We run medical cover for desert sites and rallies, and our trucks keep bogging down on the last few kilometres to a casualty. I want us to build our own tracked ambulance, about 12 a year. It carries a driver, a medic, one patient and kit, 500 kg in all, with the stretcher rated for 250 kg. It has to cross soft sand without digging in, so keep ground pressure under 20 kPa. Loaded, it should climb a 30 % dune face, do 45 km/h on firm track, and cover 100 km over sand without refuelling. Days reach 50 °C and the dust gets into everything.

Our technicians and spares are set up for 350 V electric drives, so stay with that, and give it 100 kW for a minute to pull itself free. The stretcher is the one we already use: 1,880 x 550 mm, on four skids with M10 threads, 230 mm apart across and 1,320 mm along. Two people load it, often tired, so the end they lift onto the vehicle should be no higher than 900 mm. It should also carry one spare wheel for the escort trucks, 884 mm across and 215 wide.

It travels between sites on our trailers: 2.55 m wide at most (the road limit), 2.6 m high, 5.3 m long, and 3.3 tonnes empty. On money, I'd like everything we have made to drawing to stay under 50,000 dollars a vehicle. Bought-in systems have their own budget. At a dozen a year I can't write off expensive tooling. How you get there is up to you.

## Design

**What the sand asks for**

I start from mass. Adding up the pieces gives about 2,980 kg empty, well over my first budget of 2,600 kg, so I size for 3,480 kg loaded, or 34.1 kN. At 20 kPa each of four corners needs 8.5 / 20 = 0.43 m² of contact. A tyre 400 mm wide would have to lie flat over more than a metre for that.

Two long tracks have that area easily. But they steer by skidding: with a friction of 0.6 and 2.44 m of contact, the turning moment is 0.6 x 34.1 x 2.44 / 4 = 12.5 kN m, and the patient feels every jerk of it. Four short tracks with a steered front pair need 0.6 x 8.5 x 1.22 / 4 = 1.6 kN m each. I take four triangular units with 400 mm belts and idlers 1,220 mm apart: 1.95 m², 17.5 kPa.

**Pull, speed and where the motors go**

I assume sand resists with 10 % of the weight. A 30 % slope then needs 34.1 x (0.287 + 0.10) = 13.2 kN. The sprocket has 18 teeth at 87 mm pitch, a working radius of 249 mm, so each hub needs 820 N m. At 45 km/h it turns at 480 rpm.

A motor of 40 N m through a 25:1 reducer gives 960 N m after losses, and 45 km/h puts it at 12,000 of its 14,000 rpm. Four motors of 25 kW for a minute make the 100 kW.

A central motor would need half shafts, and at each corner the kingpin and the coil-over stand exactly where the shaft would run. So motor and brake sit inside a hollow steel spindle with the reducer on its end, and the hub turns round it on two 180 mm bearings. The sprocket's middle lies over the inner bearing, so the belt's pull doesn't tip the hub. Buried in there, the motors can't shed heat to 50 °C air, so each stator has a water jacket. At 10 % loss, 40 kW leaves 4 kW, which the cooler between the rails' front ends sheds at 25 K.

For range, 100 km at 3.4 kN is 95 kWh at the belts, about 111 from the supply. Batteries alone would weigh some 765 kg. A 45 kWh battery, a diesel generator and 32 litres weigh 644 kg and hold about 32 x 10 x 0.3 + 45 = 141 kWh.

**Suspension that has to hold the drive's torque**

Each corner has two wishbones 592 mm long. At the peak of 2,400 N m a belt pulls with 9.6 kN. Force and torque together act like that pull at 710 - 249 = 461 mm above the ground, below both outer joints, which stand at 591 and 678 mm. The lower joint therefore takes 217 / 87 = 2.5 times the pull, 24 kN, and the upper one 14 kN the other way.

Plain tubes running to the eyes would bend there. I give each wishbone a cross-braced web of 20 mm plate from eye to eye, with tube legs lying in its slots. The inner eyes also take 24 x 592 / 320 = 44 kN each along the arm. If one of them takes all the thrust, its 36 x 20 neck sees 24,000 x 40 / 4,320 + 44,000 / 720 = 283 MPa, against a yield of 345 for plate this thick. Flanged bronze bushes take the thrust on the eyes' faces.

The coil-over stands on the lower joint, passes up through the upper arm and allows 96 mm of travel at the track. A bought 9 kN rack steers the front pair. At the rear the same rods are bolted to a fixed bar.

**Frame and skin at twelve a year**

The made-parts budget decides the frame: sawn tube and laser-cut plate in S355, MAG welded. Aluminium would be lighter, but 6061 keeps only about 0.4 of its yield beside a weld, some 110 MPa, and the stretcher's deck beams work at 190. The rails are 60 x 100 x 3. Bearers lie across them, and hoops of rolled 40 mm tube stand on the bearers' ends. Eyes, bosses and bearing tubes are turned, and their seats are bored after welding.

The cabin curves both ways towards nose and tail, which rules out folded sheet. Panels are 5 mm ABS, thermoformed over cheap moulds, with polycarbonate glazing. The amidships section is constant, so lower quarters, sills and door skins fit the other side turned round, and one mould serves both. Small housings such as lamp shells and pods are printed in PA12, with no tool at all.

**Getting the patient in**

With tracks a metre high, and inverters and batteries under the deck, the tray lies at 1,445 mm. A fixed deck fails the 900 mm limit outright, and a ramp would have to be carried and dug in. Instead the tray runs out 1,800 mm on two-stage slides, and the frame under them is hinged at its rear end. A third actuator then tilts it 21°, which brings the tray's foot to about 1,313 + 123 - 640 = 796 mm. With 250 kg aboard, the actuator holds about 5 kN of its 10. End switches allow the tilt only with both stages out, since inside the tray would meet the roof. A bar behind the rear skids stops the stretcher sliding off, and four star knobs go into its M10 threads. The rear opening is 1,060 mm wide at the tray, which is 600.

**Cables, assembly and service**

Each hub has a phase cable, a signal cable, two coolant hoses and a brake hose. All follow the upper arm, with slack for bump and lock. The cables end in keyed plugs on the knuckle.

Chassis and cage are welded first. Hub drives are built on the bench and slid into their track frames. Then come floor, power units and stretcher gear, then skin, doors and tailgate, then traction battery, fuel tank and motor cooler from below, and the running gear last. A jack screw draws one idler in by 40 mm, so a belt comes off with a spanner once the outer wheels are removed. The generator leaves through a door once dash and seats are out. The truck wheel hangs under the tail in a cradle.

**Check against the brief**

The model that follows still lacks the changes called for below. They and the proof of the wishbones' life hold up its release.

- Width 2,500 mm with the tracks straight, height 2,312, length about 4,765 from headlamps to spare wheel, against 2,550, 2,600 and 5,300: met. At full lock the front tracks swing wider.
- Empty mass 3.3 t: about 2,980 kg as an estimate, to be weighed.
- Payload 500 kg, 250 on the stretcher: met on paper. With the patient right out, the deck beams see 190 MPa and the rear cross tube under them 200, against a yield of 355.
- Ground pressure: 17.5 kPa with the load even. For the heavier axle it isn't shown: above 57 % of the weight it passes 20 kPa, so the axle loads must be worked out.
- 30 % slope: the drives pull 15.4 kN rated against 13.2 on the assumed resistance. Whether loose sand gives that much grip is to be tested.
- 45 km/h on firm track: the gearing allows it, to be tested. On soft sand it needs 43 kW against 40 continuous, so only in bursts.
- 350 V and 100 kW for a minute: 4 x 25 kW take about 111 from the battery, which gives 350 x 400 = 140 kW: met.
- 100 km over sand: 141 kWh against 111, to be tested.
- Loading height: 796 mm at the tray's foot, under the 900. But the front skids must also pass over the stop bar, whose top lies at about 908: missed until that bar is made to fold flat. The crew must then push the stretcher up the 21° tray. With a 100 kg patient and a friction of 0.2 that takes 132 x 9.81 x (0.36 + 0.2 x 0.93) = 0.7 kN, which is hard work for two tired people, and it can slide back onto them. The tray needs a self-locking electric winch at its head, and room for it, run by a held button from the stretcher's foot end, where both people are needed to lift. With 250 kg aboard it pulls 282 x 9.81 x 0.55 = 1.5 kN, and more with sand under the skids, so it must be good for 3 kN.
- Stretcher and spare wheel: the stretcher's 550 mm fit the tray's 594. The wheel's 884 have only 889 between the cradle's posts, and tyres of one size vary by more, so the posts must stand wider apart.
- 50 °C and dust: not met as drawn, and to be tested once changed. The idlers' bearings are sealed, the hubs' sit behind a shaft seal, and the motors are water-cooled. But the rollers' 6205 bearings must be ordered with seals, and the bronze bushes of suspension and track units stand open to the dust. These need sealing rings at both ends, which add some friction. The traction battery has no cooling yet: its temperature in 50 °C air must be worked out, and may call for a cooling plate.
- 50,000 dollars: not costed, so the drawings must be priced before release. Welded S355, shared moulds and printed housings serve it.

Weak spots I accept, except where I ask for a change:

- Full peak torque works the wishbone welds hard, and their fatigue life isn't worked out. It is for pulling free, not for driving. But a wishbone that breaks at speed can hurt everyone aboard, so that life must be worked out and proved on a rig, and may cost thicker plate.
- The 16 mm tie rods buckle at 15.7 kN, against the rack's 12 kN peak. That is too little for steering: they must be 20 mm thick between their M16 ends, which gives about 15.7 x 1.25⁴ = 38 kN.
- Loaded, only about 26 mm of stroke is left before the bump stops, so their knocks belong in the wishbones' proof.
- The rack gives each front track about 1.1 kN m, against the 1.6 above, so on grippy ground it can steer only while rolling. The moment needed then must be measured, and if it is over 1.1, a stronger rack fitted.
- The panel seams are 0.2 mm, while a 1.58 m ABS panel wants to grow about 5 mm more than the steel over 40 K. The bond and the dark panels need a summer in the sun before I trust them. As drawn they would bulge, worst of all the black roof: it is 2.52 m long and in full sun may run 70 K above the shop, so it wants 5 x 2.52 / 1.58 x 70 / 40 = 14 mm. Roof and quarters must be split at each hoop, which leaves about 5 mm a panel for wider seams and thicker glue to take, and the screws that pass through the skin need sleeves in wider holes, so that they don't pin it. Near 90 °C ABS also starts to soften, so the roof must be a light colour.

design.py (build123d, millimetres) builds the pieces and their assembly, and ends with product, the parts list, where each made piece names the folder of its shop programs. Its other words: bodies: what moves as one, the first standing still; joins: how the copies of a body hold; joints: a tree, each at 0 in the pose drawn; stops: copies that meet at the end of a range; loops: pins that close a linkage; couples: gears, screws, belts and cables; springs: their two ends; cables: drawn only; order: each copy with the way it comes from, and how far; show: about six seconds of the product at work; carries: the load of its use; yearly: how many are made in a year; spec: the ratings, loads, sizes and flows of such a product; drives: what moves each axis; tools: tool points with their payload. Part 1 of 5:

FILE: design.py
"""Four-track desert rescue ambulance. x to the right, y forward, z up.

A corner is laid out once, in u (outward from the middle), v (from its axle toward the nearer end of the vehicle) and z, and mirrored to all four.
"""
import functools
import math

from build123d import *


X, Y, Z = Vector(1, 0, 0), Vector(0, 1, 0), Vector(0, 0, 1)
PITCH = {3: 0.5, 4: 0.7, 5: 0.8, 6: 1, 8: 1.25, 10: 1.5, 12: 1.75, 16: 2, 22: 1.5, 25: 1.5, 30: 1.5, 40: 1.5, 58: 1.5}  # ISO 261 threads
CLEAR = {3: 3.4, 4: 4.5, 5: 5.5, 6: 6.6, 8: 9, 10: 11, 12: 13.5, 16: 16.5}  # clearance holes
COARSE = {6: 7, 8: 10}  # ISO 273 coarse, for the long rows of screws in the bought slides
ACCESS, NUT_ACCESS = {6: 12, 8: 15}, 19  # in a tube's near wall, so that a screw's head or an M8 nut bears on the far one
EDGE_BREAK = 0.3  # on the cut edges of plates that a hand meets
CLINCH_HOLE = 8.7  # for a self-clinching nut M6
RIVET_HOLE, RIVET_HEAD = {6: 9, 8: 11, 10: 13}, {6: 0.6, 8: 1.5, 10: 2}  # blind rivet nuts: their hole, and how far their head stands out
RIVET_NUT = {6: (9.9, 13.9, 6.5, 7.2), 8: (16, 19, 8, 9), 10: (19, 20, 10, 11)}  # head, length under it, thread, neck
HEX = {6: (10, 4, 5.2, 7.6), 8: (13, 5.3, 6.8, 9.2), 10: (16, 6.4, 8.4, 11.4), 12: (18, 7.5, 10.8, 14.4), 16: (24, 10, 14.8, 19.6)}  # across flats, head, nut, lock nut

# ---- Track unit
AXLE_Y = 1500  # half the wheelbase
TRACK_U, HUB_Z = 1050, 710
BELT_W, CARCASS, CORD = 400, 20, 9.2  # the steel cords lie CORD from the inner face
TREAD_H, TREADS, TREAD_SWEEP = 40, 38, 0.58  # chevron lugs in each of two staggered rows
TREAD_ROWS = [(12, 4), (42, TREAD_H), (105, TREAD_H), (170, TREAD_H), (199, 6)]  # distance from the belt's middle, height there
TREAD_BASE, TREAD_TOP = 62, 40
LUGS, LUG_H, LUG_BASE, LUG_TIP = 45, 14, 40, 28  # drive lugs of a 400 x 87 x 45 rubber track
HORN_U, HORN_H, HORN_BASE, HORN_TIP = (28, 50), 28, 48, 20  # guide horns at both ends of each lug
TEETH, SPROCKET_R, SPROCKET_T, SPROCKET_BORE, SPROCKET_WINDOW, SPROCKET_TAP = 18, 240, 50, 256, 32, 24
IDLER_V, IDLER_R, ROLLER_R = 610, 145, 90
IDLER_Z, ROLLER_Z = TREAD_H + CARCASS + IDLER_R, TREAD_H + CARCASS + ROLLER_R
BOGIE_V, BOGIE_Z, BOGIE_ARM, BOGIE_ROCK = 210, 235, 100, 10
SIDE_GAP, SIDE_T, SIDE_TOP, HANGER_T, JACK_T, PLAY = 108, 8, 322, 20, 15, 0.6  # PLAY lies on each side between welded pieces that slide
TUBE_D, IDLER_TUBE_D, TUBE_L = 64, 84, SIDE_GAP + 2 * SIDE_T
SIDE_LOW = BOGIE_Z + BOGIE_ARM * math.sin(math.radians(BOGIE_ROCK)) - (BOGIE_Z - ROLLER_Z) * math.cos(math.radians(BOGIE_ROCK)) + TUBE_D / 2  # the bogies stop on this edge
SLACKEN, TAKE_UP = 40, 5  # the carriage goes in to let the belt on, and out until a new belt stops it; fork and screw reach further for a worn one
JACK_Z, JACK_LUG_V, PUSH_V, GUSSET_V = IDLER_Z, 420, 487, 190
TRACK_PITCH, STOP_R, STOP_D, STOP_L = 15, 160, 40, 40
WHEEL_W, WHEEL_WEB, WHEEL_BOSS, IDLER_WEB, IDLER_BOSS = 104, 16, 16.5, 20, 23
AXLE_TUBE = [(31.5, -62), (32, -61.5), (32, 61.5), (31.5, 62), (26.5, 62), (25.99, 61.5), (25.99, 47), (22, 47), (22, -47), (25.99, -47), (25.99, -61.5), (26.5, -62)]  # seats for two 6205
AXLE = [(0, -77.5), (11.7, -77.5), (12.505, -76), (12.505, -47), (15, -47), (15, 47), (12.505, 47), (12.505, 76), (11.7, 77.5), (0, 77.5)]
IDLER_TUBE = [(41.5, -62), (42, -61.5), (42, 61.5), (41.5, 62), (36.5, 62), (35.99, 61.5), (35.99, 45), (32, 45), (32, -45), (35.99, -45), (35.99, -61.5), (36.5, -62)]  # seats for two 6207
IDLER_AXLE = [(0, -81.5), (11.7, -81.5), (12.505, -80), (12.505, -61.5), (16.7, -61.5), (17.505, -60), (17.505, -45), (21, -45), (21, 45), (17.505, 45), (17.505, 60), (16.7, 61.5), (12.505, 61.5), (12.505, 80), (11.7, 81.5), (0, 81.5)]
BOGIE_TUBE = [(22.5, -51), (23, -50.5), (23, 50.5), (22.5, 51), (15.5, 51), (14.98, 50.5), (14.98, -50.5), (15.5, -51)]
PITCH_RING = [(117.5, 3.2), (118, 3.7), (118, 40.3), (117.5, 40.8), (106, 40.8), (104.955, 39.8), (104.955, 4.2), (106, 3.2)]

# ---- Hub drive: z runs outward from the knuckle's face
KNUCKLE_FACE = 965
RATIO = 25
FLANGE_Z, DISC_R, DISC_T = (110, 149.5), 195, 9.5  # the hub's flange lies between sprocket and brake disc
CALIPER_SCREWS, CALIPER_EAR, MOUNT_T, HOSE_Z = [(-262, -80), (-262, 80)], 16, 12, 400
SPINDLE = [(99, 5), (99.95, 6), (99.95, 44), (115, 44), (115, 52), (95, 52), (95, 72), (94, 74), (89.99, 74), (89.99, 196.3), (89, 197.8), (22, 197.8), (22, 195.4), (26.01, 195.4), (26.01, 178.5), (26.5, 178), (77, 178), (77, 162), (79.96, 162), (79.96, 74), (82, 72), (82, 6), (83, 5)]  # the outer 6205 floats on a wave washer
SHIELD = [(99.5, 0), (99.5, 5), (81.97, 5), (81.97, 69), (81, 70), (26.5, 70), (25.99, 69.5), (25.99, 55), (22, 55), (22, 50), (76, 50), (76, 0)]
ROTOR_SHAFT = [(0, 6), (5.5, 6), (5.985, 6.5), (5.985, 19), (9.5, 19), (9.99, 19.5), (9.99, 54), (12, 54), (12.505, 55), (12.505, 70), (16, 70), (16, 78), (21, 78), (21, 86), (17.52, 86), (17.52, 163), (16, 165), (16, 178), (12.505, 178), (12.505, 193), (12, 194), (9.99, 194), (9.99, 231.5), (9.5, 232), (0, 232)]
HUB = [(127, 56), (127.96, 57), (127.96, FLANGE_Z[0]), (148, FLANGE_Z[0]), (148, FLANGE_Z[1]), (128, FLANGE_Z[1]), (128, 199.5), (127.5, 200), (113.5, 200), (112.455, 199), (112.455, 176), (106, 176), (106, 96), (112.455, 96), (112.455, 57), (113.5, 56)]  # seats for two 61836, shrunk in with retaining compound, since the alloy grows when hot
HUB_SPACER = [(96, 96), (96, 176), (91, 176), (90.1, 175), (90.1, 97), (91, 96)]
HUB_CAP = [(0, 264.5), (16.5, 264.5), (17.25, 265.3), (17.25, 268), (128, 268), (128, 275), (127, 276), (70, 276), (60, 284), (0, 284)]
ROTOR_BEARINGS, HUB_BEARINGS, KEYS_AT = (55, 178), (74, 176), (37, 216)
STACK, BRAKE_Z = (86, 162), (20, 50)
KEY_W, KEY_L, KEY_FLOOR = 6, 28, 6.5  # DIN 6885 A 6 x 6 on a shaft of 20
LEAD_HOLES, SOCKET_D = [(45, -50), (45, 50)], 25
COOLANT_HOLES, COOLANT_TUBE, COOLANT_END, GLAND_D, GLAND_PITCH = [(23, -63), (23, 63)], 6, -58, 12, 1.5  # the stator's tube ends reach through shield and knuckle
WAVE_WASHER = (44.5, 52.1, 0.4, 2.7)  # inside, outside, sheet, height; it clings in the seat and presses on the bearing

# ---- Suspension and steering
ARM_U, ARM_L, LOWER_Z, UPPER_Z, LOWER_DROOP, UPPER_DROOP = 230, 592, 632, 745, 4, 6.5
BUMP, REBOUND = 6, 4.5
LEG_D, LEG_WALL, EYE_D, CLEVIS = 26, 5, 46, 41
EYE_L, ARM_BUSH = 36, (24, 30, 18, 40, 2)  # two bushes an eye, whose flanges take the drive's thrust: bore, outside, length, flange and its thickness
WEB_T, WEB_BRACE, WEB_TIE, WEB_BRIDGE = 20, 14, (33, 55), (478, 515)  # the webs carry the drive's torque from eye to eye; a tie joins the inner necks, a bridge the outer
WEB_NECK, WEB_NOTCH = 40, 28  # an eye's neck runs straight this far from its pivot; the notch for the coil-over has a floor of this half width
LEG_ENDS, LEG_LAP, LEG_FINGER, LEG_PLAY = (55, 530), 35, 9, 0.1  # measured from the inner eye, each end of a leg lies in a slot of the web
INNER_V, SLEEVE_D = 160, 23.94
CHEEK_IN, CHEEK_OUT = 16, 8
OUTER_V = SIDE_GAP / 2 + CHEEK_IN + CLEVIS / 2
LOWER_END = (ARM_U + ARM_L * math.cos(math.radians(LOWER_DROOP)), LOWER_Z - ARM_L * math.sin(math.radians(LOWER_DROOP)))
UPPER_END = (ARM_U + ARM_L * math.cos(math.radians(UPPER_DROOP)), UPPER_Z - ARM_L * math.sin(math.radians(UPPER_DROOP)))
EYE = [(22.5, -EYE_L / 2), (23, 0.5 - EYE_L / 2), (23, EYE_L / 2 - 0.5), (22.5, EYE_L / 2), (15.5, EYE_L / 2), (14.98, EYE_L / 2 - 0.5), (14.98, 0.5 - EYE_L / 2), (15.5, -EYE_L / 2)]
STRUT_TOP, STRUT_CLEVIS = (760, 938), 30
STRUT_L = math.dist(LOWER_END, STRUT_TOP)
SPRING_OD, SPRING_WIRE, SPRING_SEAT, SEAT_CUP, SPRING_FITTED = 92, 14, 44, 42, 268
SPRING_COILS, SPRING_FREE = 11.1, 319
BUMPER_D, BUMPER_L = 46, 36
KINGPIN_U = 900
DECK_T, DECK_Z, BOSS_Z, BOSS_D = 12, (554, 714), (548, 812), 56
LUG_T, KNUCKLE_T, KNUCKLE_HALF = 20, 15, 125
LUG_Z = (BOSS_Z[0] - 4 - LUG_T / 2, BOSS_Z[1] + 4.8 + LUG_T / 2)
BOSS = [(27.5, 0), (28, 0.5), (28, 263.5), (27.5, 264), (19.7, 264), (18.975, 263), (18.975, 236), (17, 236), (17, 28), (18.975, 28), (18.975, 1), (19.7, 0)]
KINGPIN = [(0, -312.3), (14, -312.3), (14.97, -310), (14.97, 0), (22, 0), (22, 9), (21, 10), (0, 10)]
TIE_IN, TIE_OUT, BALL_W, ROD_END_L, TIE_D = (250, -272, 683), (872, -235, 636), 34, 64, 16
TIE_L = math.dist(TIE_IN, TIE_OUT)
RACK_TRAVEL, RACK_V = 95, -240

# ---- Chassis
RAIL_X, RAIL_Z, RAIL, RAIL_Y = 280, 840, (60, 100, 3, 6), (-1740, 2250)  # sections: width, height, wall, corner
OUTRIGGER_T = 12
OUTRIGGER = [(205, 780), (215, 765), (330, 765), (340, 800), (470, 800), (655, 916, 20), (STRUT_TOP[0] + 40, 916, 12), (STRUT_TOP[0] + 40, 962, 12), (630, 962, 20), (584, 928)]
HOUSING_HALF, HOUSING_Z, HOUSING_V, HOUSING_T, HOUSING_R, HOUSING_SIDE_T = 195, (595, 780), (-205, 235), 4, 30, 10
EAR_T, EAR_FOOT, PAD_T = 12, 601, 12  # the ears reach down to the housing's bottom wall
RACK_SCREWS = [(x, z) for x in (-70, 70) for z in (-40, 40)]
WINCH_V, WINCH_Z, WINCH_FEET = 138, 850, [(x, y) for x in (-165, 165) for y in (-26, 26)]

# ---- Body. A section is three arcs: top, roof radius, shoulder radius, half width, height of the widest line, flank radius
WAIST, TAIL = (2117, 3100, 346, 812, 1690, 1100), (2068, 6000, 100, 630, 1725, 1000)
NOSE = (1500, 2200, 160, 620, 1240, 700)
SKIN, BOND, TRIM, FLOOR_Z, FLOOR_T, TAIL_FLOOR_Z = 5, 0.15, 0.1, 930, 3, 1160
HOOP_Y = (-1450, -670, 110, 1050)
BEARER_Y = (580, 1720, 2230)
TAIL_Y, NOSE_Y, DOOR_Y, SCREEN_Y = (-1462, -2124), (1058, 2346), 122, (1400, 2000)
SKIRT_END, SKIRT_Z = -1950, 1310
ROOF_SEAM, WAIST_Z, TAIL_SEAM_Z, TAIL_ROOF_Z, SILL_Z, DOOR_GAP = 570, 1430, 1690, 1960, 1130, 3
CAGE, LIGHT_TUBE, ROOF_RAIL, DECK_BEAM, CROSS_TUBE, CRADLE = (40, 40, 2, 4), (30, 30, 1.5, 4), (30, 60, 1.5, 4), (60, 60, 3, 6), (80, 40, 3, 6), (25, 25, 2, 3)
BEARER_TUBE = (*CAGE[:2], 2.5, CAGE[3])  # a thicker wall, for steps and seats
CROSS_TOP, DECK_X, DECK_END = 1203, 250, -235
FRAME_T, GATE_FRAME_T, GATE_GAP, FASCIA_T = 6, 4, 14, 4
GATE_FRAME_Y = TAIL_Y[1] - FRAME_T - GATE_GAP
GATE_RIM_Y, GATE_UPPER_Y, GATE_LOWER_Y, GATE_STEP_Z, GATE_LOW, GATE_TAPER, PANEL_HALF = GATE_FRAME_Y - GATE_FRAME_T, -2190, -2215, (1772, 1797), 1266, 22, 380
GATE_AXIS, GATE_HINGE_X, GATE_STRUT_X = Vector(0, GATE_FRAME_Y + GATE_GAP / 2, 2075), 250, 470
OPENING = [(465, 1262, 30), (530, 1400, 60), (530, 1950, 30), (470, 2005, 30)]
GATE_VENTS, GATE_LATCH_Z, LATCH_BAR = (1850, 1895, 1940), 1300, (160, 30, 18)
HINGE_R, HINGE_T, HINGE_LEAF, HINGE_SCREW, HINGE_L, HINGE_LUG, DOOR_OPEN, GATE_OPEN = 7, 6, 48, 32, 100, 16, 95, 90
DOOR_HINGE_Y, DOOR_RIB_Y = (300, 860), (155, 1005)
STRUT_OPEN, STRUT_STROKE, SHOULDER_L, POST, POST_L = 485, 200, 10.25, 20, (44, 90)
BAND, BAND_Z, BAND_HALF = (36, 132, 3, 5), 1490, 635
LEDGE, LEDGE_Z, LEDGE_HALF, LEDGE_CAP = (170, 95, 3, 10), 1212, 550, (588, 634)
CROSS_AT, CROSS_ARM, CROSS_W, CROSS_T = 1646, (82, 75), 34, 12
LAMP_BAR = [(0, 1995), (300, 1995, 100), (380, 1955, 200), (496, 1928, 8), (496, 1803, 5), (557, 1803, 5), (555, 1955, 200), (532, 2035, 50), (0, 2035)]
LAMP_BAR_T, POD_Z, POD, LAMP_AT = 15, 2015, (123, 78), (440, 1992)
LENS = [(524, 1942, 5), (508, 2002, 50), (452, 2027, 120), (350, 2027, 300), (274, 2018, 3), (380, 1972, 250), (450, 1953, 300)]
LENS_T, LAMP_BOARD = 10, (80, 24)
SIDE_POD_AT, SIDE_POD_AXIS, SIDE_POD_R = (765, -1975, 1886), (0.72, -0.64, 0.26), 97
CORNER_BLOCK, CORNER_WALL, REFLECTOR_AT = [(560, 1556), (765, 1556, 6), (724, 1462, 20), (680, 1408, 10), (560, 1408)], 10, (700, 1508)
CORNER_NOSE = [(-1946, 1400), (-1854, 1462), (-1788, 1546), (-1788, 1560)]  # (y, z): the block ends on a land of 2 where it would run out to nothing on the skin
BAR_Y, BAR_Z, BAR_D, BAR_WALL, BAR_SLOPE, BAR_BEND, BAR_PAD = 104, 2299, 25, 2.5, 44, 75, 6
ROOF_LAMP_X, ROOF_LAMP_Z, ROOF_LAMP, TAB_T, BRACE_D, BRACE_RUNS = 188, 2218, (100, 66), 3, 4, (112, 68)
HANDLE_Y, HANDLE_Z, HANDLE_OUT, HANDLE_D, HANDLE_BEND = -1445, (1640, 1505), (80, 58), 18, 27
STEP_PATH, STEP_D, STEP_WALL, STEP_BEND = [(395, 890), (395, 605), (600, 595), (745, 665)], 25, 4, 50
BOW_X, BOW_PATH, BOW_D, BOW_WALL, BOW_BEND = 400, [(1070, 2060), (1170, 2060), (1600, 1935), (2230, 1510), (2230, 930)], 30, 2, 90
HEADLAMP_AT, HEADLAMP_D = (470, 1330), 120
SPARE_Y, SPARE_Z, SPARE_R, SPARE_W, CRADLE_X, CRADLE_ROD = -1950, 1040, 442, 215, 457, 295

# ---- Inside
DECK_Z_TOP, SLIDE_Y, SLIDE_H, STAGE, STAGE_Z, STAGE_T = CROSS_TOP + DECK_BEAM[1], (-2085, DECK_END), 102, 900, 41, 6
TILT_BEAM, TILT_SEAT, REST_PAD, CHEEK_T, CHEEK_LAP = (50, 60, 2.5, 6), 30, (40, 20), 8, 48
SLIDE_Z, TILT_Z, TILT_END = DECK_Z_TOP + REST_PAD[1] + TILT_BEAM[1], DECK_Z_TOP + REST_PAD[1] + TILT_BEAM[1] / 2, SLIDE_Y[0] - TILT_BEAM[1] / 2
TILT_RAM_L, TILT_STROKE, TILT_FOOT, TILT_DROP, TILT_FORK, TILT_PIN = 450, 220, (-1400, 1095), 40, 24, 12  # the actuator's lower pin is (y, z); its upper one hangs TILT_DROP under a tie
SLIDE_SCREWS, LEDGE_SCREWS, STAGE_Y = (-1990, -1160, -330), (-1230, -760, -290), (-1280, -130)
TRAY_W, TRAY_T, TRAY_SIDE, TRAY_Y = 600, 3, 40, (-2090, -190)
RAM_L, RAM_SIDE, RAM_FEET, RAM_BACK, RAM_DROP = 1015, 46, (165, 665), (SLIDE_Y[0], -300), 32
PACK_Y, TANK_Y, PACK_LOW, FILLER = (-1150, 650), (700, 1100), 715, [(230, 755), (440, 762), (575, 905)]
RADIATOR, RADIATOR_Y, RADIATOR_BOLTS = (480, 235), (2190, 2320), [(side * RAIL_X, y) for side in (-1, 1) for y in (2180, 2225)]
UNITS = {"Inverter": ((220, 300, 100), [(-270, -1230), (270, -1230), (-270, -870), (270, -870)]), "Contactor box": ((260, 220, 130), [(0, -480)]), "Converter": ((170, 240, 70), [(-310, -480)]),
         "Service battery": ((180, 330, 200), [(320, -440)]), "Cabinet": ((230, 560, 600), [(-305, 200)])}
CASE_AT, CASE, BOARD, BOARD_HOLES, BOARD_Z = (0, -1050), (150, 190, 45), (120, 150), [(x, y) for x in (-54, 54) for y in (-69, 69)], 11
SOCKETS = {"supply": (1, 50), "contactors": (1, 30), "brakes": (1, 10), "front lamps": (1, -10), "rear lamps": (1, -30), "latches": (1, -50), "stop": (-1, 50), "drive bus": (-1, 24), "dash bus": (-1, -8), "body bus": (-1, -40)}  # the board's edge, and y on it
SEAT_RAIL, SEAT_PITCH, MEDIC_X = 200, 470, 100
GENSET_Y, GENSET_HALF, GENSET_H, GENSET_SLOPE, GENSET_FEET, GENSET_VENT = (1650, 2270), 350, 820, 280, 330, (400, 380)
HATCH_HALF, HATCH_Z, GRILLE_LAP = 360, (945, 1430), 26
COOLER, COOLER_AT = (210, 400, 300), (425, -1700)
BRAKE_UNIT, BRAKE_UNIT_AT = (160, 240, 170), (-300, 1280)
DASH_Y, DASH_TOP, DASH_HALF, DASH_HOLES = (1380, 1640), 1420, 370, (22.3, 40.3, 30.3)


# ================================================================ Features that many pieces share
def circle_of(count, diameter, start=0):
    return [(diameter / 2 * math.cos(a), diameter / 2 * math.sin(a)) for a in (math.radians(start + 360 * k / count) for k in range(count))]


SPINDLE_SCREWS, SPROCKET_SCREWS, CAP_SCREWS = circle_of(8, 182, 22.5), circle_of(6, 276), circle_of(12, 240, 15)
CARRIER_SCREWS, CARRIER_DOWEL, BRAKE_SCREWS, RESOLVER_SCREWS = circle_of(6, 130, 30), [(65, 0)], circle_of(3, 100), circle_of(2, 62, 90)


def at(x, y, z, up=Z, along=None):
    """A place whose z axis is up and whose x axis is along."""
    up = Vector(up).normalized()
    along = Vector(along) if along else X if abs(up.X) < 0.9 else Z
    return Plane((x, y, z), (along - up * along.dot(up)).normalized(), up).location


def symmetric(half):
    """The whole outline from its right half."""
    return half + [(-p[0], *p[1:]) for p in reversed(half) if p[0]]


def figure(corners, mode=Mode.ADD):
    """A closed outline in the open sketch; a corner (x, y, r) is rounded."""
    face = Face(Wire.make_polygon([c[:2] for c in corners]))
    for x, y, r in (c for c in corners if len(c) > 2):
        face = face.fillet_2d(r, [face.vertices().sort_by_distance((x, y, 0))[0]])
    add(face if face.normal_at().Z > 0 else -face, mode=mode)


def rounds(d, spots, mode=Mode.SUBTRACT):
    """Circles in the open sketch."""
    with Locations(*spots):
        Circle(d / 2, mode=mode)


def spin(profile, mode=Mode.ADD):
    """A profile of (radius, z) revolved about z, in the open part."""
    revolve(Face(Wire.make_polygon([(r, 0, z) for r, z in profile])), Axis.Z, mode=mode)


def ring(inner, outer, z0, z1, mode=Mode.ADD):
    spin([(inner, z0), (outer, z0), (outer, z1), (inner, z1)], mode)


def block(xs, ys, zs, mode=Mode.ADD, r=0):
    """A box between those bounds in the open part, its upright edges rounded by r."""
    box = Solid.make_box(*(abs(b - a) for a, b in (xs, ys, zs)), Plane((min(xs), min(ys), min(zs))))
    add(box.fillet(r, box.edges().filter_by(Axis.Z)) if r else box, mode=mode)


def rod(d, start, way, length, mode=Mode.ADD):
    add(Solid.make_cylinder(d / 2, length, Plane(start, z_dir=way)), mode=mode)


def drill(d, spots, z, depth):
    """Holes along z from that height; a negative depth goes down."""
    add([Solid.make_cylinder(d / 2, abs(depth), Plane((x, y, min(z, z + depth)))) for x, y in spots], mode=Mode.SUBTRACT)


def tap(d, spots, z, depth):
    """Blind threads, drilled three pitches deeper."""
    drill(d - PITCH[d], spots, z, depth + math.copysign(3 * PITCH[d], depth))
    drill(d, spots, z, depth)


def turned(profile):
    with BuildPart() as part:
        spin(profile)
    return part.part


def tube_section(section):
    width, height, wall, corner = section
    with BuildSketch() as sketch:
        RectangleRounded(width, height, corner)
        RectangleRounded(width - 2 * wall, height - 2 * wall, corner - wall, mode=Mode.SUBTRACT)
    return sketch.sketch


def saw_ends(length, mitres):
    """Cuts the open part to length about z = 0; a mitre moves its cut along z as x grows."""
    for end, mitre in zip((-1, 1), mitres):
        split(bisect_by=Plane((0, 0, end * length / 2), z_dir=(end * math.tan(math.radians(mitre)), 0, -end)))


def box_tube(section, length, mitres=(0, 0), holes=()):
    """A sawn length along z about its middle. Mitres lean along x; holes are (diameter, z, axis, through both walls or only the one that the axis points to)."""
    with BuildPart() as part:
        extrude(tube_section(section), length / 2 + section[0], both=True)
        saw_ends(length, mitres)
        for d, z, way, both in holes:
            rod(d, Z * z - way * (60 if both else 0), way, 120, Mode.SUBTRACT)
    return part.part


def inside_head(d, z, way, series=CLEAR):
    """The holes for a screw that leaves a tube that way, with its head inside."""
    return [(series[d], z, way, False), (ACCESS[d], z, -way, False)]


def channel(width, t, low, high):
    """The middle surface of a U of sheet."""
    return [((t - width) / 2, high), ((t - width) / 2, low + t / 2), ((width - t) / 2, low + t / 2), ((width - t) / 2, high)]


def folded(path, t, r, width):
    """Sheet of thickness t along a path of (y, z) on its middle surface, with bends of inside radius r, width along x."""
    with BuildPart() as part:
        with BuildSketch(Plane.YZ):
            with BuildLine():
                FilletPolyline(*path, radius=r + t / 2)
            trace(line_width=t)
        extrude(amount=width / 2, both=True)
    return part.part


# ================================================================ Standard parts
def cap_screw(d, length):
    head = {3: 5.5, 4: 7, 5: 8.5, 6: 10, 8: 13, 10: 16, 12: 18, 16: 24}[d]
    with BuildPart() as screw:
        spin([(0, -length), (d / 2 - 0.6, -length), (d / 2, 0.6 - length), (d / 2, 0), (head / 2, 0), (head / 2, 0.9 * d), (0.44 * head, d), (0, d)])
        with BuildSketch(Plane.XY.offset(d)):
            RegularPolygon(0.4 * d, 6, major_radius=False)
        extrude(amount=-0.55 * d, mode=Mode.SUBTRACT)
    return screw.part


def hex_bolt(d, length, flange=0):
    flats, height = HEX[d][:2]
    with BuildPart() as bolt:
        with BuildSketch():
            RegularPolygon(flats / 2, 6, major_radius=False)
        extrude(amount=height + 4 * bool(flange))
        spin([(0, -length), (d / 2 - 0.6, -length), (d / 2, 0.6 - length), (d / 2, 0), (0, 0)])
        if flange:
            spin([(0, 0), (flange / 2, 0), (flange / 2, 2.4), (flats / 2 - 1, 5), (0, 5)])
    return bolt.part


def hex_nut(d, thin=False):
    """A nylon-insert lock nut, or a thin jam nut."""
    flats, _, height, whole = HEX[d]
    with BuildPart() as nut:
        with BuildSketch():
            RegularPolygon(flats / 2, 6, major_radius=False)
        extrude(amount=d / 2 if thin else height)
        if not thin:
            spin([(0, height), (0.47 * flats, height), (0.4 * flats, whole), (0, whole)])
        drill(d, [(0, 0)], 0, whole)
    return nut.part


def rivet_nut(d):
    head, length, threaded, neck = RIVET_NUT[d]
    body = RIVET_HOLE[d] / 2  # swollen to its hole; the collar that folds behind the wall is left out
    return turned([(body - 0.4, -length), (body, 0.4 - length), (body, 0), (head / 2, 0), (head / 2, RIVET_HEAD[d]), (neck / 2, RIVET_HEAD[d]), (neck / 2, threaded - length), (d / 2, threaded - length), (d / 2, -length)])


def dowel(d, length):
    return turned([(0, 0), (0.4 * d, 0), (d / 2, d / 10), (d / 2, length - d / 10), (0.4 * d, length), (0, length)])


def sleeve(bore, outside, z0, z1, edge=0.3):
    return turned([(outside / 2 - edge, z0), (outside / 2, z0 + edge), (outside / 2, z1 - edge), (outside / 2 - edge, z1), (bore / 2, z1), (bore / 2, z0)])


def flanged_bush(bore, outside, length, flange, t):
    """The flange seats on z = 0; the body goes down into its housing."""
    return turned([(outside / 2 - 0.6, t - length), (outside / 2, t - length + 0.6), (outside / 2, 0), (flange / 2, 0), (flange / 2, t), (bore / 2, t), (bore / 2, t - length)])


# ================================================================ Track unit
def belt_runs():
    """The belt's inner face from the top of the sprocket round: arcs (centre, radius, first and last angle) with the straights between them."""
    rise = HUB_Z - IDLER_Z
    slope = math.atan2(rise, IDLER_V) + math.asin((SPROCKET_R - IDLER_R) / math.hypot(rise, IDLER_V))
    top, front, rear = Vector(0, 0, HUB_Z), Vector(0, IDLER_V, IDLER_Z), Vector(0, -IDLER_V, IDLER_Z)
    return [(top, SPROCKET_R, 0, slope), (front, IDLER_R, slope, math.pi), (rear, IDLER_R, math.pi, 2 * math.pi - slope), (top, SPROCKET_R, 2 * math.pi - slope, 2 * math.pi)]


def radial(angle):
    return Vector(0, math.sin(angle), math.cos(angle))


def on_belt(s, height):
    """The point that lies s along the cords and that high over the inner face."""
    s, runs = s % BELT_L, belt_runs()
    for (centre, r, a0, a1), (after, r2, _, _) in zip(runs, runs[1:] + runs[:1]):
        if s <= (a1 - a0) * (r + CORD):
            return centre + radial(a0 + s / (r + CORD)) * (r + height)
        s -= (a1 - a0) * (r + CORD)
        straight = after + radial(a1) * r2 - centre - radial(a1) * r
        if s <= straight.length:
            return centre + radial(a1) * (r + height) + straight.normalized() * s
        s -= straight.length


BELT_L = sum((a1 - a0) * (r + CORD) for _, r, a0, a1 in belt_runs()) + 2 * IDLER_V + 2 * math.sqrt(IDLER_V**2 + (HUB_Z - IDLER_Z) ** 2 - (SPROCKET_R - IDLER_R) ** 2)


def belt_face(height):
    top, front, rear, last = belt_runs()
    arcs = [[c + radial(a) * (r + height) for a in (a0, (a0 + a1) / 2, a1)] for c, r, a0, a1 in ((*top[:2], -top[3], top[3]), front, rear)]
    return Face(Wire([e for arc, after in zip(arcs, arcs[1:] + arcs[:1]) for e in (Edge.make_three_point_arc(*arc), Edge.make_line(arc[2], after[0]))]))


def make_belt():
    def lug(x, s, base, tip, root, crest):
        return Wire.make_polygon([on_belt(s + ds, h) + X * x for ds, h in ((-base / 2, root), (base / 2, root), (tip / 2, crest), (-tip / 2, crest))])

    with BuildPart() as belt:
        extrude(belt_face(CARCASS), BELT_W / 2, dir=X, both=True)
        extrude(belt_face(0), BELT_W / 2, dir=X, both=True, mode=Mode.SUBTRACT)
        treads = [Solid.make_loft([lug(side * x, (k + (side > 0) / 2) * BELT_L / TREADS + x * TREAD_SWEEP, TREAD_BASE, TREAD_TOP, CARCASS - 4, CARCASS + h) for x, h in TREAD_ROWS], True) for k in range(TREADS) for side in (-1, 1)]
        drive = [Solid.make_loft([lug(x, k * BELT_L / LUGS, LUG_BASE, LUG_TIP, 3, -LUG_H) for x in (-HORN_U[0] - 2, HORN_U[0] + 2)], True) for k in range(LUGS)]
        horns = [Solid.make_loft([lug(side * x, k * BELT_L / LUGS, HORN_BASE, HORN_TIP, 4, -HORN_H) for x in HORN_U], True) for k in range(LUGS) for side in (-1, 1)]
        add(treads + drive + horns)
    return belt.part


TOOTH_GAP = [(SPROCKET_R - LUG_H - 3, -15.5, 9), (SPROCKET_R + 6, -27), (SPROCKET_R + 6, 27), (SPROCKET_R - LUG_H - 3, 15.5, 9)]
SPROCKET_WINDOWS = circle_of(TEETH, 364, 180 / TEETH)


def make_sprocket():
    with BuildSketch() as gap:
        figure(TOOTH_GAP)
    with BuildPart() as sprocket:
        with BuildSketch():
            Circle(SPROCKET_R)
            with PolarLocations(0, TEETH):
                add(gap.sketch, mode=Mode.SUBTRACT)
            rounds(SPROCKET_WINDOW, SPROCKET_WINDOWS)
            rounds(SPROCKET_BORE, [(0, 0)])
        extrude(amount=SPROCKET_T)
        drill(10 - PITCH[10], SPROCKET_SCREWS, 0, SPROCKET_T)
        drill(10, SPROCKET_SCREWS, SPROCKET_T, -SPROCKET_TAP)
    return sprocket.part


def wheel_profile(r, web=WHEEL_WEB, boss=WHEEL_BOSS):
    return [(boss, 0), (boss, 4), (r - 3, 4), (r, 7), (r, WHEEL_W - 3), (r - 3, WHEEL_W), (r - 7, WHEEL_W), (r - 9, web + 4), (r - 13, web), (12.52, web), (12.52, 0.5), (13, 0)]


def wheel(r, window, count, web=WHEEL_WEB, boss=WHEEL_BOSS):
    with BuildPart() as part:
        spin(wheel_profile(r, web, boss))
        drill(window, circle_of(count, r + 18), 0, web)
    return part.part


def make_idler():
    return wheel(IDLER_R, 50, 7, IDLER_WEB, IDLER_BOSS)


def make_roller():
    return wheel(ROLLER_R, 25, 7)


def live_axle(profile):
    with BuildPart() as axle:
        spin(profile)
        for end in (-1, 1):
            tap(16, [(0, 0)], end * profile[-1][1], -end * 29)
    return axle.part


def make_axle():
    return live_axle(AXLE)


def make_idler_axle():
    return live_axle(IDLER_AXLE)


def make_axle_tube():
    return turned(AXLE_TUBE)


def make_idler_tube():
    return turned(IDLER_TUBE)


def make_bogie_tube():
    return turned(BOGIE_TUBE)


def make_bogie_plate():
    drop = ROLLER_Z - BOGIE_Z
    with BuildPart() as plate:
        with BuildSketch():
            figure(symmetric([(0, drop - 12, 60), (BOGIE_ARM + 28, drop - 54, 42), (BOGIE_ARM + 52, drop + 22, 30), (0, 42, 30)]))
            rounds(TUBE_D + 0.2, [(-BOGIE_ARM, drop), (BOGIE_ARM, drop)])
            rounds(EYE_D + 0.2, [(0, 0)])
        extrude(amount=SIDE_T / 2, both=True)
    return plate.part


def make_track_side():
    """x along the track from the hub's axis, y up from the ground."""
    rim, fork, slot = IDLER_TUBE_D / 2 + 20, IDLER_V + 55, IDLER_TUBE_D / 2 + PLAY
    low = IDLER_Z - rim
    with BuildPart() as plate:
        with BuildSketch():
            figure([(-IDLER_V - rim, low, 45), (-510, low, 30), (-430, SIDE_LOW, 30), (420, SIDE_LOW, 30), (480, low, 30), (fork, low, 8), (fork, 270, 30), (IDLER_V + 10, SIDE_TOP), (-IDLER_V + 10, SIDE_TOP), (-IDLER_V - rim, 250, 40)])
            with Locations((IDLER_V - SLACKEN + 100, IDLER_Z)):
                SlotCenterToCenter(200, 2 * slot, mode=Mode.SUBTRACT)
            with Locations((-390, 262), (380, 262), (0, 262)):
                SlotOverall(130, 50, mode=Mode.SUBTRACT)
            rounds(IDLER_TUBE_D + 0.2, [(-IDLER_V, IDLER_Z)])
            rounds(CLEAR[16], [(-BOGIE_V, BOGIE_Z), (BOGIE_V, BOGIE_Z)])
        extrude(amount=SIDE_T / 2, both=True)
    return plate.part


def make_track_top():
    with BuildPart() as plate:
        with BuildSketch():
            RectangleRounded(2 * IDLER_V - 20, TUBE_L, 5)
            with Locations((-380, 0), (0, 0), (380, 0)):
                SlotOverall(220, 60, mode=Mode.SUBTRACT)
        extrude(amount=SIDE_T / 2, both=True)
    return plate.part


def make_track_hanger():
    """About the hub's axis; the arc slot limits the pitch."""
    swing = TRACK_PITCH - math.degrees(PLAY / STOP_R)
    with BuildPart() as plate:
        with BuildSketch():
            figure(symmetric([(270, 262 - HUB_Z, 12), (270, 340 - HUB_Z, 40), (115, 140, 115)]))
            figure(symmetric([(140, 365 - HUB_Z, 25), (105, 505 - HUB_Z, 25)]), Mode.SUBTRACT)
            rounds(2 * PITCH_RING[1][0] + 0.2, [(0, 0)])
            SlotArc(CenterArc((0, 0), STOP_R, 270 - swing, 2 * swing, mode=Mode.PRIVATE), STOP_D + 2 * PLAY, mode=Mode.SUBTRACT)
        extrude(amount=HANGER_T / 2, both=True)
    return plate.part


def make_pitch_stop():
    with BuildPart() as stud:
        ring(0, STOP_D / 2, 0, STOP_L)
    return stud.part


def make_track_gusset():
    with BuildPart() as plate:
        with BuildSketch():
            figure([(0, 0), (TUBE_L - 10, 0), (TUBE_L - 10, 15), (15, 190), (0, 190)])
        extrude(amount=SIDE_T / 2, both=True)
    return plate.part


def make_pitch_ring():
    return turned(PITCH_RING)


def make_jack_lug():
    with BuildPart() as plate:
        with BuildSketch():
            figure(symmetric([(SIDE_GAP / 2, -28), (SIDE_GAP / 2, SIDE_TOP - JACK_Z)]))
            rounds(CLEAR[16], [(0, 0)])
        extrude(amount=JACK_T / 2, both=True)
    return plate.part


def make_slider():
    top, back, rim = SIDE_TOP - IDLER_Z - PLAY, PUSH_V - IDLER_V, IDLER_TUBE_D / 2 + 13
    with BuildPart() as plate:
        with BuildSketch():
            figure([(back, -rim, 20), (rim, -rim, 40), (rim, 30, 30), (0, top, 8), (back, top, 4)])
            rounds(IDLER_TUBE_D + 0.2, [(0, 0)])
        extrude(amount=SIDE_T / 2, both=True)
    return plate.part


def make_push_plate():
    with BuildPart() as plate:
        with BuildSketch():
            Rectangle(SIDE_GAP - 2 * (SIDE_T + PLAY), 90)
            rounds(16, [(0, 0)])
        extrude(amount=LUG_T / 2, both=True)
    return plate.part


def sleeve_profile(length):
    end, r = length / 2, SLEEVE_D / 2
    return [(r - 0.5, -end), (r, 0.5 - end), (r, end - 0.5), (r - 0.5, end), (CLEAR[16] / 2, end), (CLEAR[16] / 2, -end)]


def make_long_sleeve():
    return turned(sleeve_profile(SIDE_GAP))


def make_short_sleeve():
    return turned(sleeve_profile(CLEVIS))


def make_strut_sleeve():
    return turned(sleeve_profile(STRUT_CLEVIS))


# ================================================================ Hub drive
def make_spindle():
    with BuildPart() as spindle:
        spin(SPINDLE)
        tap(12, SPINDLE_SCREWS, 5, 24)
        drill(12, CARRIER_SCREWS, 178, 20)
        drill(10, CARRIER_DOWEL, 178, 20)
    return spindle.part


def make_end_shield():
    with BuildPart() as shield:
        spin(SHIELD)
        drill(CLEAR[12], SPINDLE_SCREWS, 0, 5)
        drill(6, BRAKE_SCREWS, 50, 20)
        drill(15, LEAD_HOLES, 50, 20)
        drill(COOLANT_TUBE + 2, COOLANT_HOLES, 50, 20)
    return shield.part


def make_rotor_shaft():
    with BuildPart() as shaft:
        spin(ROTOR_SHAFT)
        with BuildSketch(Plane.YZ.offset(KEY_FLOOR)):
            with Locations(*[(0, z) for z in KEYS_AT]):
                SlotOverall(KEY_L, KEY_W, rotation=90)
        extrude(amount=KEY_W, mode=Mode.SUBTRACT)
    return shaft.part


def make_key():
    with BuildPart() as key:
        with BuildSketch(Plane.YZ.offset(KEY_FLOOR)):
            SlotOverall(KEY_L, KEY_W, rotation=90)
        extrude(amount=KEY_W)
    return key.part


def make_hub():
    with BuildPart() as hub:
        spin(HUB)
        drill(CLEAR[10], SPROCKET_SCREWS, FLANGE_Z[0], FLANGE_Z[1] - FLANGE_Z[0])
        tap(8, CAP_SCREWS, 200, -18)
    return hub.part


def make_service_disc():
    with BuildPart() as disc:
        with BuildSketch():
            Circle(DISC_R)
            rounds(SPROCKET_BORE + 0.4, [(0, 0)])
            rounds(CLEAR[10], SPROCKET_SCREWS)
        extrude(amount=DISC_T)
    return disc.part


def make_caliper():
    """About the hub's axis, x up from it and z from the disc's inner face; it straddles the disc's lowest place."""
    with BuildPart() as caliper:
        block((-DISC_R - 30, -153), (-55, 55), (-28, 55), r=15)
        rod(56, (-DISC_R + 14, 0, 55), Z, 12)  # cylinder
        block((CALIPER_SCREWS[0][0] - 16, -DISC_R - 12), (-98, 98), (DISC_T, DISC_T + CALIPER_EAR), r=16)
        block((-DISC_R - 4, 0), (-60, 60), (-0.3, DISC_T + 0.3), Mode.SUBTRACT)
        drill(CLEAR[12], CALIPER_SCREWS, DISC_T, CALIPER_EAR)
    return caliper.part


def make_caliper_mount():
    """x up from the hub's axis; the hose passes its window."""
    low, high = SIDE_TOP - 30 - HUB_Z, CALIPER_SCREWS[0][0] + 18
    with BuildPart() as plate:
        with BuildSketch():
            figure([(low, -115, 10), (high, -98, 18), (high, 98, 18), (low, 115, 10)])
            rounds(70, [(HOSE_Z - HUB_Z, 0)])
            rounds(12, CALIPER_SCREWS)
        extrude(amount=MOUNT_T)
    return plate.part


def make_hub_spacer():
    return turned(HUB_SPACER)


def make_hub_cap():
    with BuildPart() as cap:
        spin(HUB_CAP)
        drill(CLEAR[8], CAP_SCREWS, 268, 8)
    return cap.part


def make_stator():
    with BuildPart() as stator:
        ring(50.6, 80, *STACK)
        ring(54, 75, STACK[0] - 12, STACK[1] + 12)  # end windings
        for x, y in COOLANT_HOLES:
            rod(COOLANT_TUBE, (x, y, COOLANT_END), Z, STACK[0] - COOLANT_END)
        drill(COOLANT_TUBE - 1, COOLANT_HOLES, COOLANT_END, STACK[0] - COOLANT_END)
    return stator.part


def make_tube_gland():
    with BuildPart() as gland:
        with BuildSketch():
            RegularPolygon(7, 6, major_radius=False)
        extrude(amount=4.6)
        spin([(0, -6), (GLAND_D / 2, -6), (GLAND_D / 2, 7), (7.5, 7), (7.5, 15), (5, 19), (0, 19)])
        drill(COOLANT_TUBE, [(0, 0)], -6, 25)
    return gland.part


def make_wave_washer():
    inside, outside, t, height = WAVE_WASHER
    rims = [Edge.make_spline([(x, y, (height - t) / 2 * (1 + math.cos(3 * math.atan2(y, x)))) for x, y in circle_of(36, d)], periodic=True) for d in (inside, outside)]
    with BuildPart() as washer:
        extrude(Face.make_surface_from_curves(*rims), amount=t, dir=Z)
    return washer.part


def make_rotor():
    with BuildPart() as rotor:
        ring(17.5, 50, *STACK)
        drill(12, circle_of(8, 58), STACK[0], STACK[1] - STACK[0])
    return rotor.part


def keyed_bore(z0, z1):
    ring(0, 10, z0, z1, Mode.SUBTRACT)
    block((0, 12.8), (-KEY_W / 2, KEY_W / 2), (z0, z1), Mode.SUBTRACT)

def make_brake_body():
    with BuildPart() as brake:
        ring(18, 58, *BRAKE_Z)
        ring(0, 45, 39.9, 46.1, Mode.SUBTRACT)
        drill(CLEAR[6], BRAKE_SCREWS, BRAKE_Z[0], 30)
        drill(4, RESOLVER_SCREWS, BRAKE_Z[0], 12)
    return brake.part


def make_brake_disc():
    with BuildPart() as disc:
        ring(0, 17.5, 25, 49)
        ring(0, 44, 40, 46)
        keyed_bore(25, 49)
    return disc.part


def make_resolver_stator():
    with BuildPart() as stator:
        ring(13.4, 26, 8, BRAKE_Z[0])
        ring(13.4, 36, 17, BRAKE_Z[0])
        drill(CLEAR[4], RESOLVER_SCREWS, 17, 3)
    return stator.part


def make_reducer_carrier():
    with BuildPart() as carrier:
        ring(0, 97, 198, 262)
        ring(0, 88, 197.8, 198)
        ring(0, 17, 197, 262, Mode.SUBTRACT)
        drill(CLEAR[12], CARRIER_SCREWS, 197, 65)
        drill(20, CARRIER_SCREWS, 240, 22)
        drill(10.02, CARRIER_DOWEL, 197, 17)
    return carrier.part


def make_reducer_ring():
    with BuildPart() as gear:
        ring(97.5, 128, 200, 268)
        ring(106, 112.42, 198, 200)  # pilot, which also holds the bearing
        ring(17.3, 100, 262.5, 268)
        drill(CLEAR[8], CAP_SCREWS, 200, 68)
        drill(22, CARRIER_SCREWS, 262, 6)
        rod(17, (124, 0, 234), X, 7)  # oil plug
        rod(6, (126, 0, 234), X, 5, Mode.SUBTRACT)
    return gear.part


def make_reducer_sun():
    with BuildPart() as sun:
        ring(0, 16.8, 200, 264)
        keyed_bore(200, ROTOR_SHAFT[-1][1])
    return sun.part


def make_hub_seal():
    return turned([(95, 0), (112.5, 0), (112.5, 12), (109.5, 12), (109.5, 3), (99, 3), (99, 10), (95, 10)])


def make_hub_socket():
    with BuildPart() as socket:
        ring(0, SOCKET_D / 2, -KNUCKLE_T, 0)
        ring(0, 16, 0, 4)
        ring(0, 11, 4, 16)
        ring(0, 8.5, 6, 16, Mode.SUBTRACT)
        block((8, 11), (-1.5, 1.5), (6, 16), Mode.SUBTRACT)  # keyway
    return socket.part


def make_hub_plug():
    with BuildPart() as plug:
        ring(0, 8.45, 6, 16)
        block((8, 10.5), (-1.4, 1.4), (8, 16))
        spin([(0, 16), (13, 16), (13, 28), (9, 36), (0, 36)])
    return plug.part


# ================================================================ Suspension and steering
LEG_ANGLE, BRACE_ANGLE = (math.degrees(math.atan2(INNER_V - side * OUTER_V, ARM_L)) for side in (1, -1))  # from an inner eye to the outer one on its own side, and across


def make_arm_leg():
    """Along x from the inner eye's middle."""
    with BuildPart() as leg:
        with BuildSketch(Plane.YZ.offset(LEG_ENDS[0])):
            Circle(LEG_D / 2)
            Circle(LEG_D / 2 - LEG_WALL, mode=Mode.SUBTRACT)
        extrude(amount=LEG_ENDS[1] - LEG_ENDS[0])
    return leg.part


def make_arm_eye():
    return turned(EYE)


def make_arm_web():
    """x from the inner pivots. Two crossed braces join four necks, each as wide as its eye and coped to it."""
    def on_leg(along, out):
        spot = Y * INNER_V + Vector(along, out).rotate(Axis.Z, -LEG_ANGLE)
        return spot.X, spot.Y

    def on_brace(x, side):
        return x, abs(INNER_V - x * slope) + side * rise

    def both_sides(half):
        return half + [(x, -y, *r) for x, y, *r in reversed(half) if y]

    slope, rise = math.tan(math.radians(BRACE_ANGLE)), WEB_BRACE / 2 / math.cos(math.radians(BRACE_ANGLE))
    crossing, neck, tip, slot = INNER_V / slope, EYE_L / 2, math.sqrt(EYE_D**2 - WEB_T**2) / 2, LEG_D / 2 + LEG_PLAY
    floors, mouths = (LEG_ENDS[0] - LEG_PLAY, LEG_ENDS[1] + LEG_PLAY), (LEG_ENDS[0] + LEG_LAP, LEG_ENDS[1] - LEG_LAP)
    inner_end = [(WEB_TIE[0], INNER_V - neck, 6), (tip, INNER_V - neck), (tip, INNER_V + neck), (WEB_NECK, INNER_V + neck, 40), on_leg(mouths[0], slot + LEG_FINGER),
                 on_leg(mouths[0], slot), on_leg(floors[0], slot), on_leg(floors[0], -slot), on_leg(mouths[0], -slot), (*on_brace(on_leg(mouths[0], -slot)[0], 1), 6)]
    outer_end = [(*on_brace(on_leg(mouths[1], -slot)[0], 1), 10), on_leg(mouths[1], -slot), on_leg(floors[1], -slot), on_leg(floors[1], slot), on_leg(mouths[1], slot), on_leg(mouths[1], slot + LEG_FINGER),
                 (*on_leg(floors[1], slot + LEG_FINGER), 20), (ARM_L - WEB_NECK, OUTER_V + neck, 25), (ARM_L - tip, OUTER_V + neck), (ARM_L - tip, OUTER_V - neck), (ARM_L - WEB_NECK, OUTER_V - neck, 25), (WEB_BRIDGE[1], WEB_NOTCH, 25)]
    with BuildPart() as plate:
        with BuildSketch():
            figure(both_sides([*inner_end, (*on_brace(crossing, 1), 40), *outer_end]))
            figure(both_sides([(*on_brace(WEB_TIE[1], -1), 10), (crossing - rise / slope, 0, 8)]), Mode.SUBTRACT)
            figure(both_sides([(crossing + rise / slope, 0, 8), (*on_brace(WEB_BRIDGE[0], -1), 8)]), Mode.SUBTRACT)
        extrude(amount=WEB_T / 2, both=True)
        for x in (0, ARM_L):
            rod(EYE_D, (x, -INNER_V - EYE_L, 0), Y, 2 * (INNER_V + EYE_L), Mode.SUBTRACT)
    return plate.part


def cheek(t, upper_hole):
    """x outward from the kingpin, y up from the ground."""
    low, high = DECK_Z[0] + DECK_T / 2, DECK_Z[1] - DECK_T / 2
    with BuildPart() as plate:
        with BuildSketch():
            figure([(-100, low), (-32, low), (-32, high), (-100, high), (-110, high - 15, 10), (-110, low + 15, 10)])
            rounds(CLEAR[16], [(LOWER_END[0] - KINGPIN_U, LOWER_END[1])])
            rounds(upper_hole, [(UPPER_END[0] - KINGPIN_U, UPPER_END[1])])
        extrude(amount=t / 2, both=True)
    return plate.part


def make_inner_cheek():
    return cheek(CHEEK_IN, 16)


def make_outer_cheek():
    return cheek(CHEEK_OUT, CLEAR[16])


def make_upright_deck():
    half, notch = OUTER_V + CLEVIS / 2 + CHEEK_OUT, SIDE_GAP / 2
    with BuildPart() as plate:
        with BuildSketch():
            figure([(-100, -half), (-30, -half, 10), (40, -22, 25), (40, 22, 25), (-30, half, 10), (-100, half)])
            with Locations((-138, 0)):
                SlotOverall(200, 2 * notch, mode=Mode.SUBTRACT)
            rounds(BOSS_D + 0.2, [(0, 0)])
        extrude(amount=DECK_T / 2, both=True)
    return plate.part


def make_kingpin_boss():
    return turned(BOSS)


def make_kingpin():
    with BuildPart() as pin:
        spin(KINGPIN)
        tap(16, [(0, 0)], KINGPIN[0][1], 29)
    return pin.part


def make_knuckle_plate():
    """x up from the hub's axis."""
    with BuildPart() as plate:
        with BuildSketch():
            low, high = -STOP_R - STOP_D - 5, LUG_Z[1] + LUG_T / 2 - HUB_Z + 8
            figure([(low, -70, 20), (-112, -KNUCKLE_HALF, 10), (60, -KNUCKLE_HALF, 60), (high, -60, 20), (high, 60, 20), (60, KNUCKLE_HALF, 60), (-112, KNUCKLE_HALF, 10), (low, 70, 20)])
            rounds(CLEAR[12], SPINDLE_SCREWS)
            rounds(SOCKET_D, LEAD_HOLES)
            rounds(GLAND_D, COOLANT_HOLES)
            rounds(STOP_D + 0.2, [(-STOP_R, 0)])
        extrude(amount=KNUCKLE_T / 2, both=True)
    return plate.part


def make_knuckle_lug():
    back = KNUCKLE_FACE - KNUCKLE_T - KINGPIN_U
    with BuildPart() as plate:
        with BuildSketch():
            figure([(back, -55), (back, 55), (-32, 26, 28), (-32, -26, 28)])
            rounds(30, [(0, 0)])
        extrude(amount=LUG_T / 2, both=True)
    return plate.part


def make_steering_arm():
    back, ball = KNUCKLE_FACE - KNUCKLE_T - KINGPIN_U, (TIE_OUT[0] - KINGPIN_U, TIE_OUT[1])
    with BuildPart() as plate:
        with BuildSketch():
            figure([(back, -55), (38, -62), (12, -175, 40), (ball[0] - 32, ball[1] + 5, 18), (ball[0] - 5, ball[1] - 30, 18), (back + 12, -205, 50), (back + 12, -KNUCKLE_HALF), (back, -KNUCKLE_HALF)])
            rounds(16, [ball])
        extrude(amount=LUG_T / 2, both=True)
    return plate.part


def strut_length(lift):
    a = math.radians(lift - LOWER_DROOP)
    return math.dist((ARM_U + ARM_L * math.cos(a), LOWER_Z + ARM_L * math.sin(a)), STRUT_TOP)


PISTON = (125, 140)


def make_damper_body():
    """z from the lower eye to the upper; the piston meets the tube's ends at full bump and rebound."""
    with BuildPart() as body:
        spin([(0, 18), (17, 18), (25, SPRING_SEAT - 12), (50, SPRING_SEAT - 6), (50, SPRING_SEAT + SEAT_CUP), (47, SPRING_SEAT + SEAT_CUP), (47, SPRING_SEAT), (31, SPRING_SEAT), (31, SPRING_SEAT + 10), (26, SPRING_SEAT + 12), (26, 225), (0, 225)])
        rod(44, Y * (0.5 - SIDE_GAP / 2), Y, SIDE_GAP - 1)
        rod(24, Y * -54, Y, 108, Mode.SUBTRACT)
        ring(0, 21, PISTON[0] + strut_length(BUMP) - STRUT_L, PISTON[1] + strut_length(-REBOUND) - STRUT_L, Mode.SUBTRACT)
        ring(0, 9.05, PISTON[1], 225, Mode.SUBTRACT)
    return body.part


def make_damper_rod():
    seat = SPRING_SEAT + SPRING_FITTED
    with BuildPart() as part:
        spin([(0, PISTON[0]), (20.95, PISTON[0]), (20.95, PISTON[1]), (9, PISTON[1]), (9, seat - 8), (29, seat - 8), (29, seat + 8), (13, seat + 10), (13, STRUT_L - 13), (0, STRUT_L - 13)])
        rod(40, (0, 0.5 - STRUT_CLEVIS / 2, STRUT_L), Y, STRUT_CLEVIS - 1)
        rod(24, (0, -20, STRUT_L), Y, 40, Mode.SUBTRACT)
    return part.part


def make_bump_stop():
    """Pushed on the damper's rod, under the spring's seat; the tube's end squeezes it before the piston bottoms."""
    top = SPRING_SEAT + SPRING_FITTED - 8
    return sleeve(17.8, BUMPER_D, top - BUMPER_L, top, 3)


def make_spring_retainer():
    return turned([(31.5, -8), (31.5, 0), (46, 0), (46, 5), (40, 8), (29, 8), (29, -8)])


def make_coil_spring():
    return turned([(SPRING_OD / 2, 0), (SPRING_OD / 2, SPRING_FITTED), (SPRING_OD / 2 - SPRING_WIRE, SPRING_FITTED), (SPRING_OD / 2 - SPRING_WIRE, 0)])


def make_rod_end():
    """The shank points along x; the ball's bore runs along z."""
    with BuildPart() as end:
        Cylinder(21, 15)
        rod(14, X * 15, X, 12)
        rod(22, X * 24, X, ROD_END_L - 24)
        rod(16, X * (ROD_END_L - 30), X, 30, Mode.SUBTRACT)
        Sphere(14.33, mode=Mode.SUBTRACT)
    return end.part


def make_rod_end_ball():
    with BuildPart() as ball:
        Sphere(14.3)
        Cylinder(10.3, BALL_W)
        Cylinder(8.02, BALL_W, mode=Mode.SUBTRACT)
    return ball.part


TIE_END, TIE_THREAD = round(TIE_L / 2 - ROD_END_L + 24), 42
TIE_ROD = [(0, -TIE_END), (TIE_D / 2 - 1.5, -TIE_END), (TIE_D / 2, 1.5 - TIE_END), (TIE_D / 2, TIE_END - 1.5), (TIE_D / 2 - 1.5, TIE_END), (0, TIE_END)]


def make_tie_rod():
    return turned(TIE_ROD)


def make_rack_housing():
    """About the rack's axis; the flange faces +y."""
    face = HOUSING_V[0] - PAD_T - RACK_V
    with BuildPart() as housing:
        block((-90, 90), (face - 10, face), (-55, 55))
        rod(44, X * -90, X, 180)
        block((-45, 45), (-60, face), (-30, 55))
        rod(110, (-55, -92, 22), X, 110)  # motor
        rod(28.1, X * -90, X, 180, Mode.SUBTRACT)
        for x, z in RACK_SCREWS:
            rod(CLEAR[10], (x, 0, z), Y, face, Mode.SUBTRACT)
    return housing.part


def make_rack_bar():
    with BuildPart() as bar:
        rod(28, X * -TIE_IN[0], X, 2 * TIE_IN[0])
        for x in (-TIE_IN[0], TIE_IN[0]):
            block((x - 20, x + 20), (-15, 15), (-18, 18))
            rod(16, (x, -15, 0), Y, 30, Mode.SUBTRACT)
    return bar.part


# ================================================================ Chassis
def make_rail():
    return box_tube(RAIL, RAIL_Y[1] - RAIL_Y[0], holes=[(RIVET_HOLE[10], y - sum(RAIL_Y) / 2, Y, False) for x, y in pack_bolts(PACK_Y) + pack_bolts(TANK_Y) + RADIATOR_BOLTS if x > 0])


def make_outrigger():
    with BuildPart() as plate:
        with BuildSketch():
            figure(symmetric(OUTRIGGER))
            with Locations((-RAIL_X, RAIL_Z), (RAIL_X, RAIL_Z)):
                RectangleRounded(RAIL[0] + 0.4, RAIL[1] + 0.4, RAIL[3], mode=Mode.SUBTRACT)
            for side in (-1, 1):
                with Locations((side * 505, 880)):
                    SlotOverall(110, 11, rotation=side * 31, mode=Mode.SUBTRACT)
            with Locations((0, 855)):
                SlotOverall(300, 70, mode=Mode.SUBTRACT)
            rounds(CLEAR[16], [(-STRUT_TOP[0], STRUT_TOP[1]), STRUT_TOP])
        extrude(amount=OUTRIGGER_T / 2, both=True)
    return plate.part


HOUSING_L, HOUSING_H = HOUSING_V[1] - HOUSING_V[0], HOUSING_Z[1] - HOUSING_Z[0]
HOUSING_FOLD = (channel(HOUSING_L, HOUSING_T, -HOUSING_H / 2, 0), HOUSING_T, HOUSING_R - HOUSING_T, 2 * HOUSING_HALF)


def make_housing_half():
    with BuildPart() as half:
        add(folded(*HOUSING_FOLD))
        drill(CLEAR[10], [(x, side * WINCH_V + y) for x, y in WINCH_FEET for side in (-1, 1)], -HOUSING_H / 2, HOUSING_T)  # for the winch above, drains below
    return half.part


def make_housing_side():
    with BuildPart() as plate:
        with BuildSketch():
            RectangleRounded(HOUSING_L - 2 * HOUSING_T, HOUSING_H - 2 * HOUSING_T, HOUSING_R - HOUSING_T)
            rounds(60, [(0, 0)])
        extrude(amount=HOUSING_SIDE_T / 2, both=True)
    return plate.part


def make_pivot_ear():
    top = RAIL_Z - RAIL[1] / 2
    with BuildPart() as plate:
        with BuildSketch():
            figure([(HOUSING_HALF, EAR_FOOT), (ARM_U + 25, EAR_FOOT, 28), (ARM_U + 25, LOWER_Z + 22, 20), (ARM_U, LOWER_Z + 42, 20), (ARM_U, UPPER_Z - 42, 20), (ARM_U + 25, UPPER_Z - 22, 20), (ARM_U + 28, top - 18, 10), (RAIL_X + 45, top - 16, 14), (RAIL_X + 45, top + 50, 8), (RAIL_X + RAIL[0] / 2, top + 50), (RAIL_X + RAIL[0] / 2, top), (HOUSING_HALF, top)])
            rounds(CLEAR[16], [(ARM_U, LOWER_Z), (ARM_U, UPPER_Z)])
        extrude(amount=EAR_T / 2, both=True)
    return plate.part
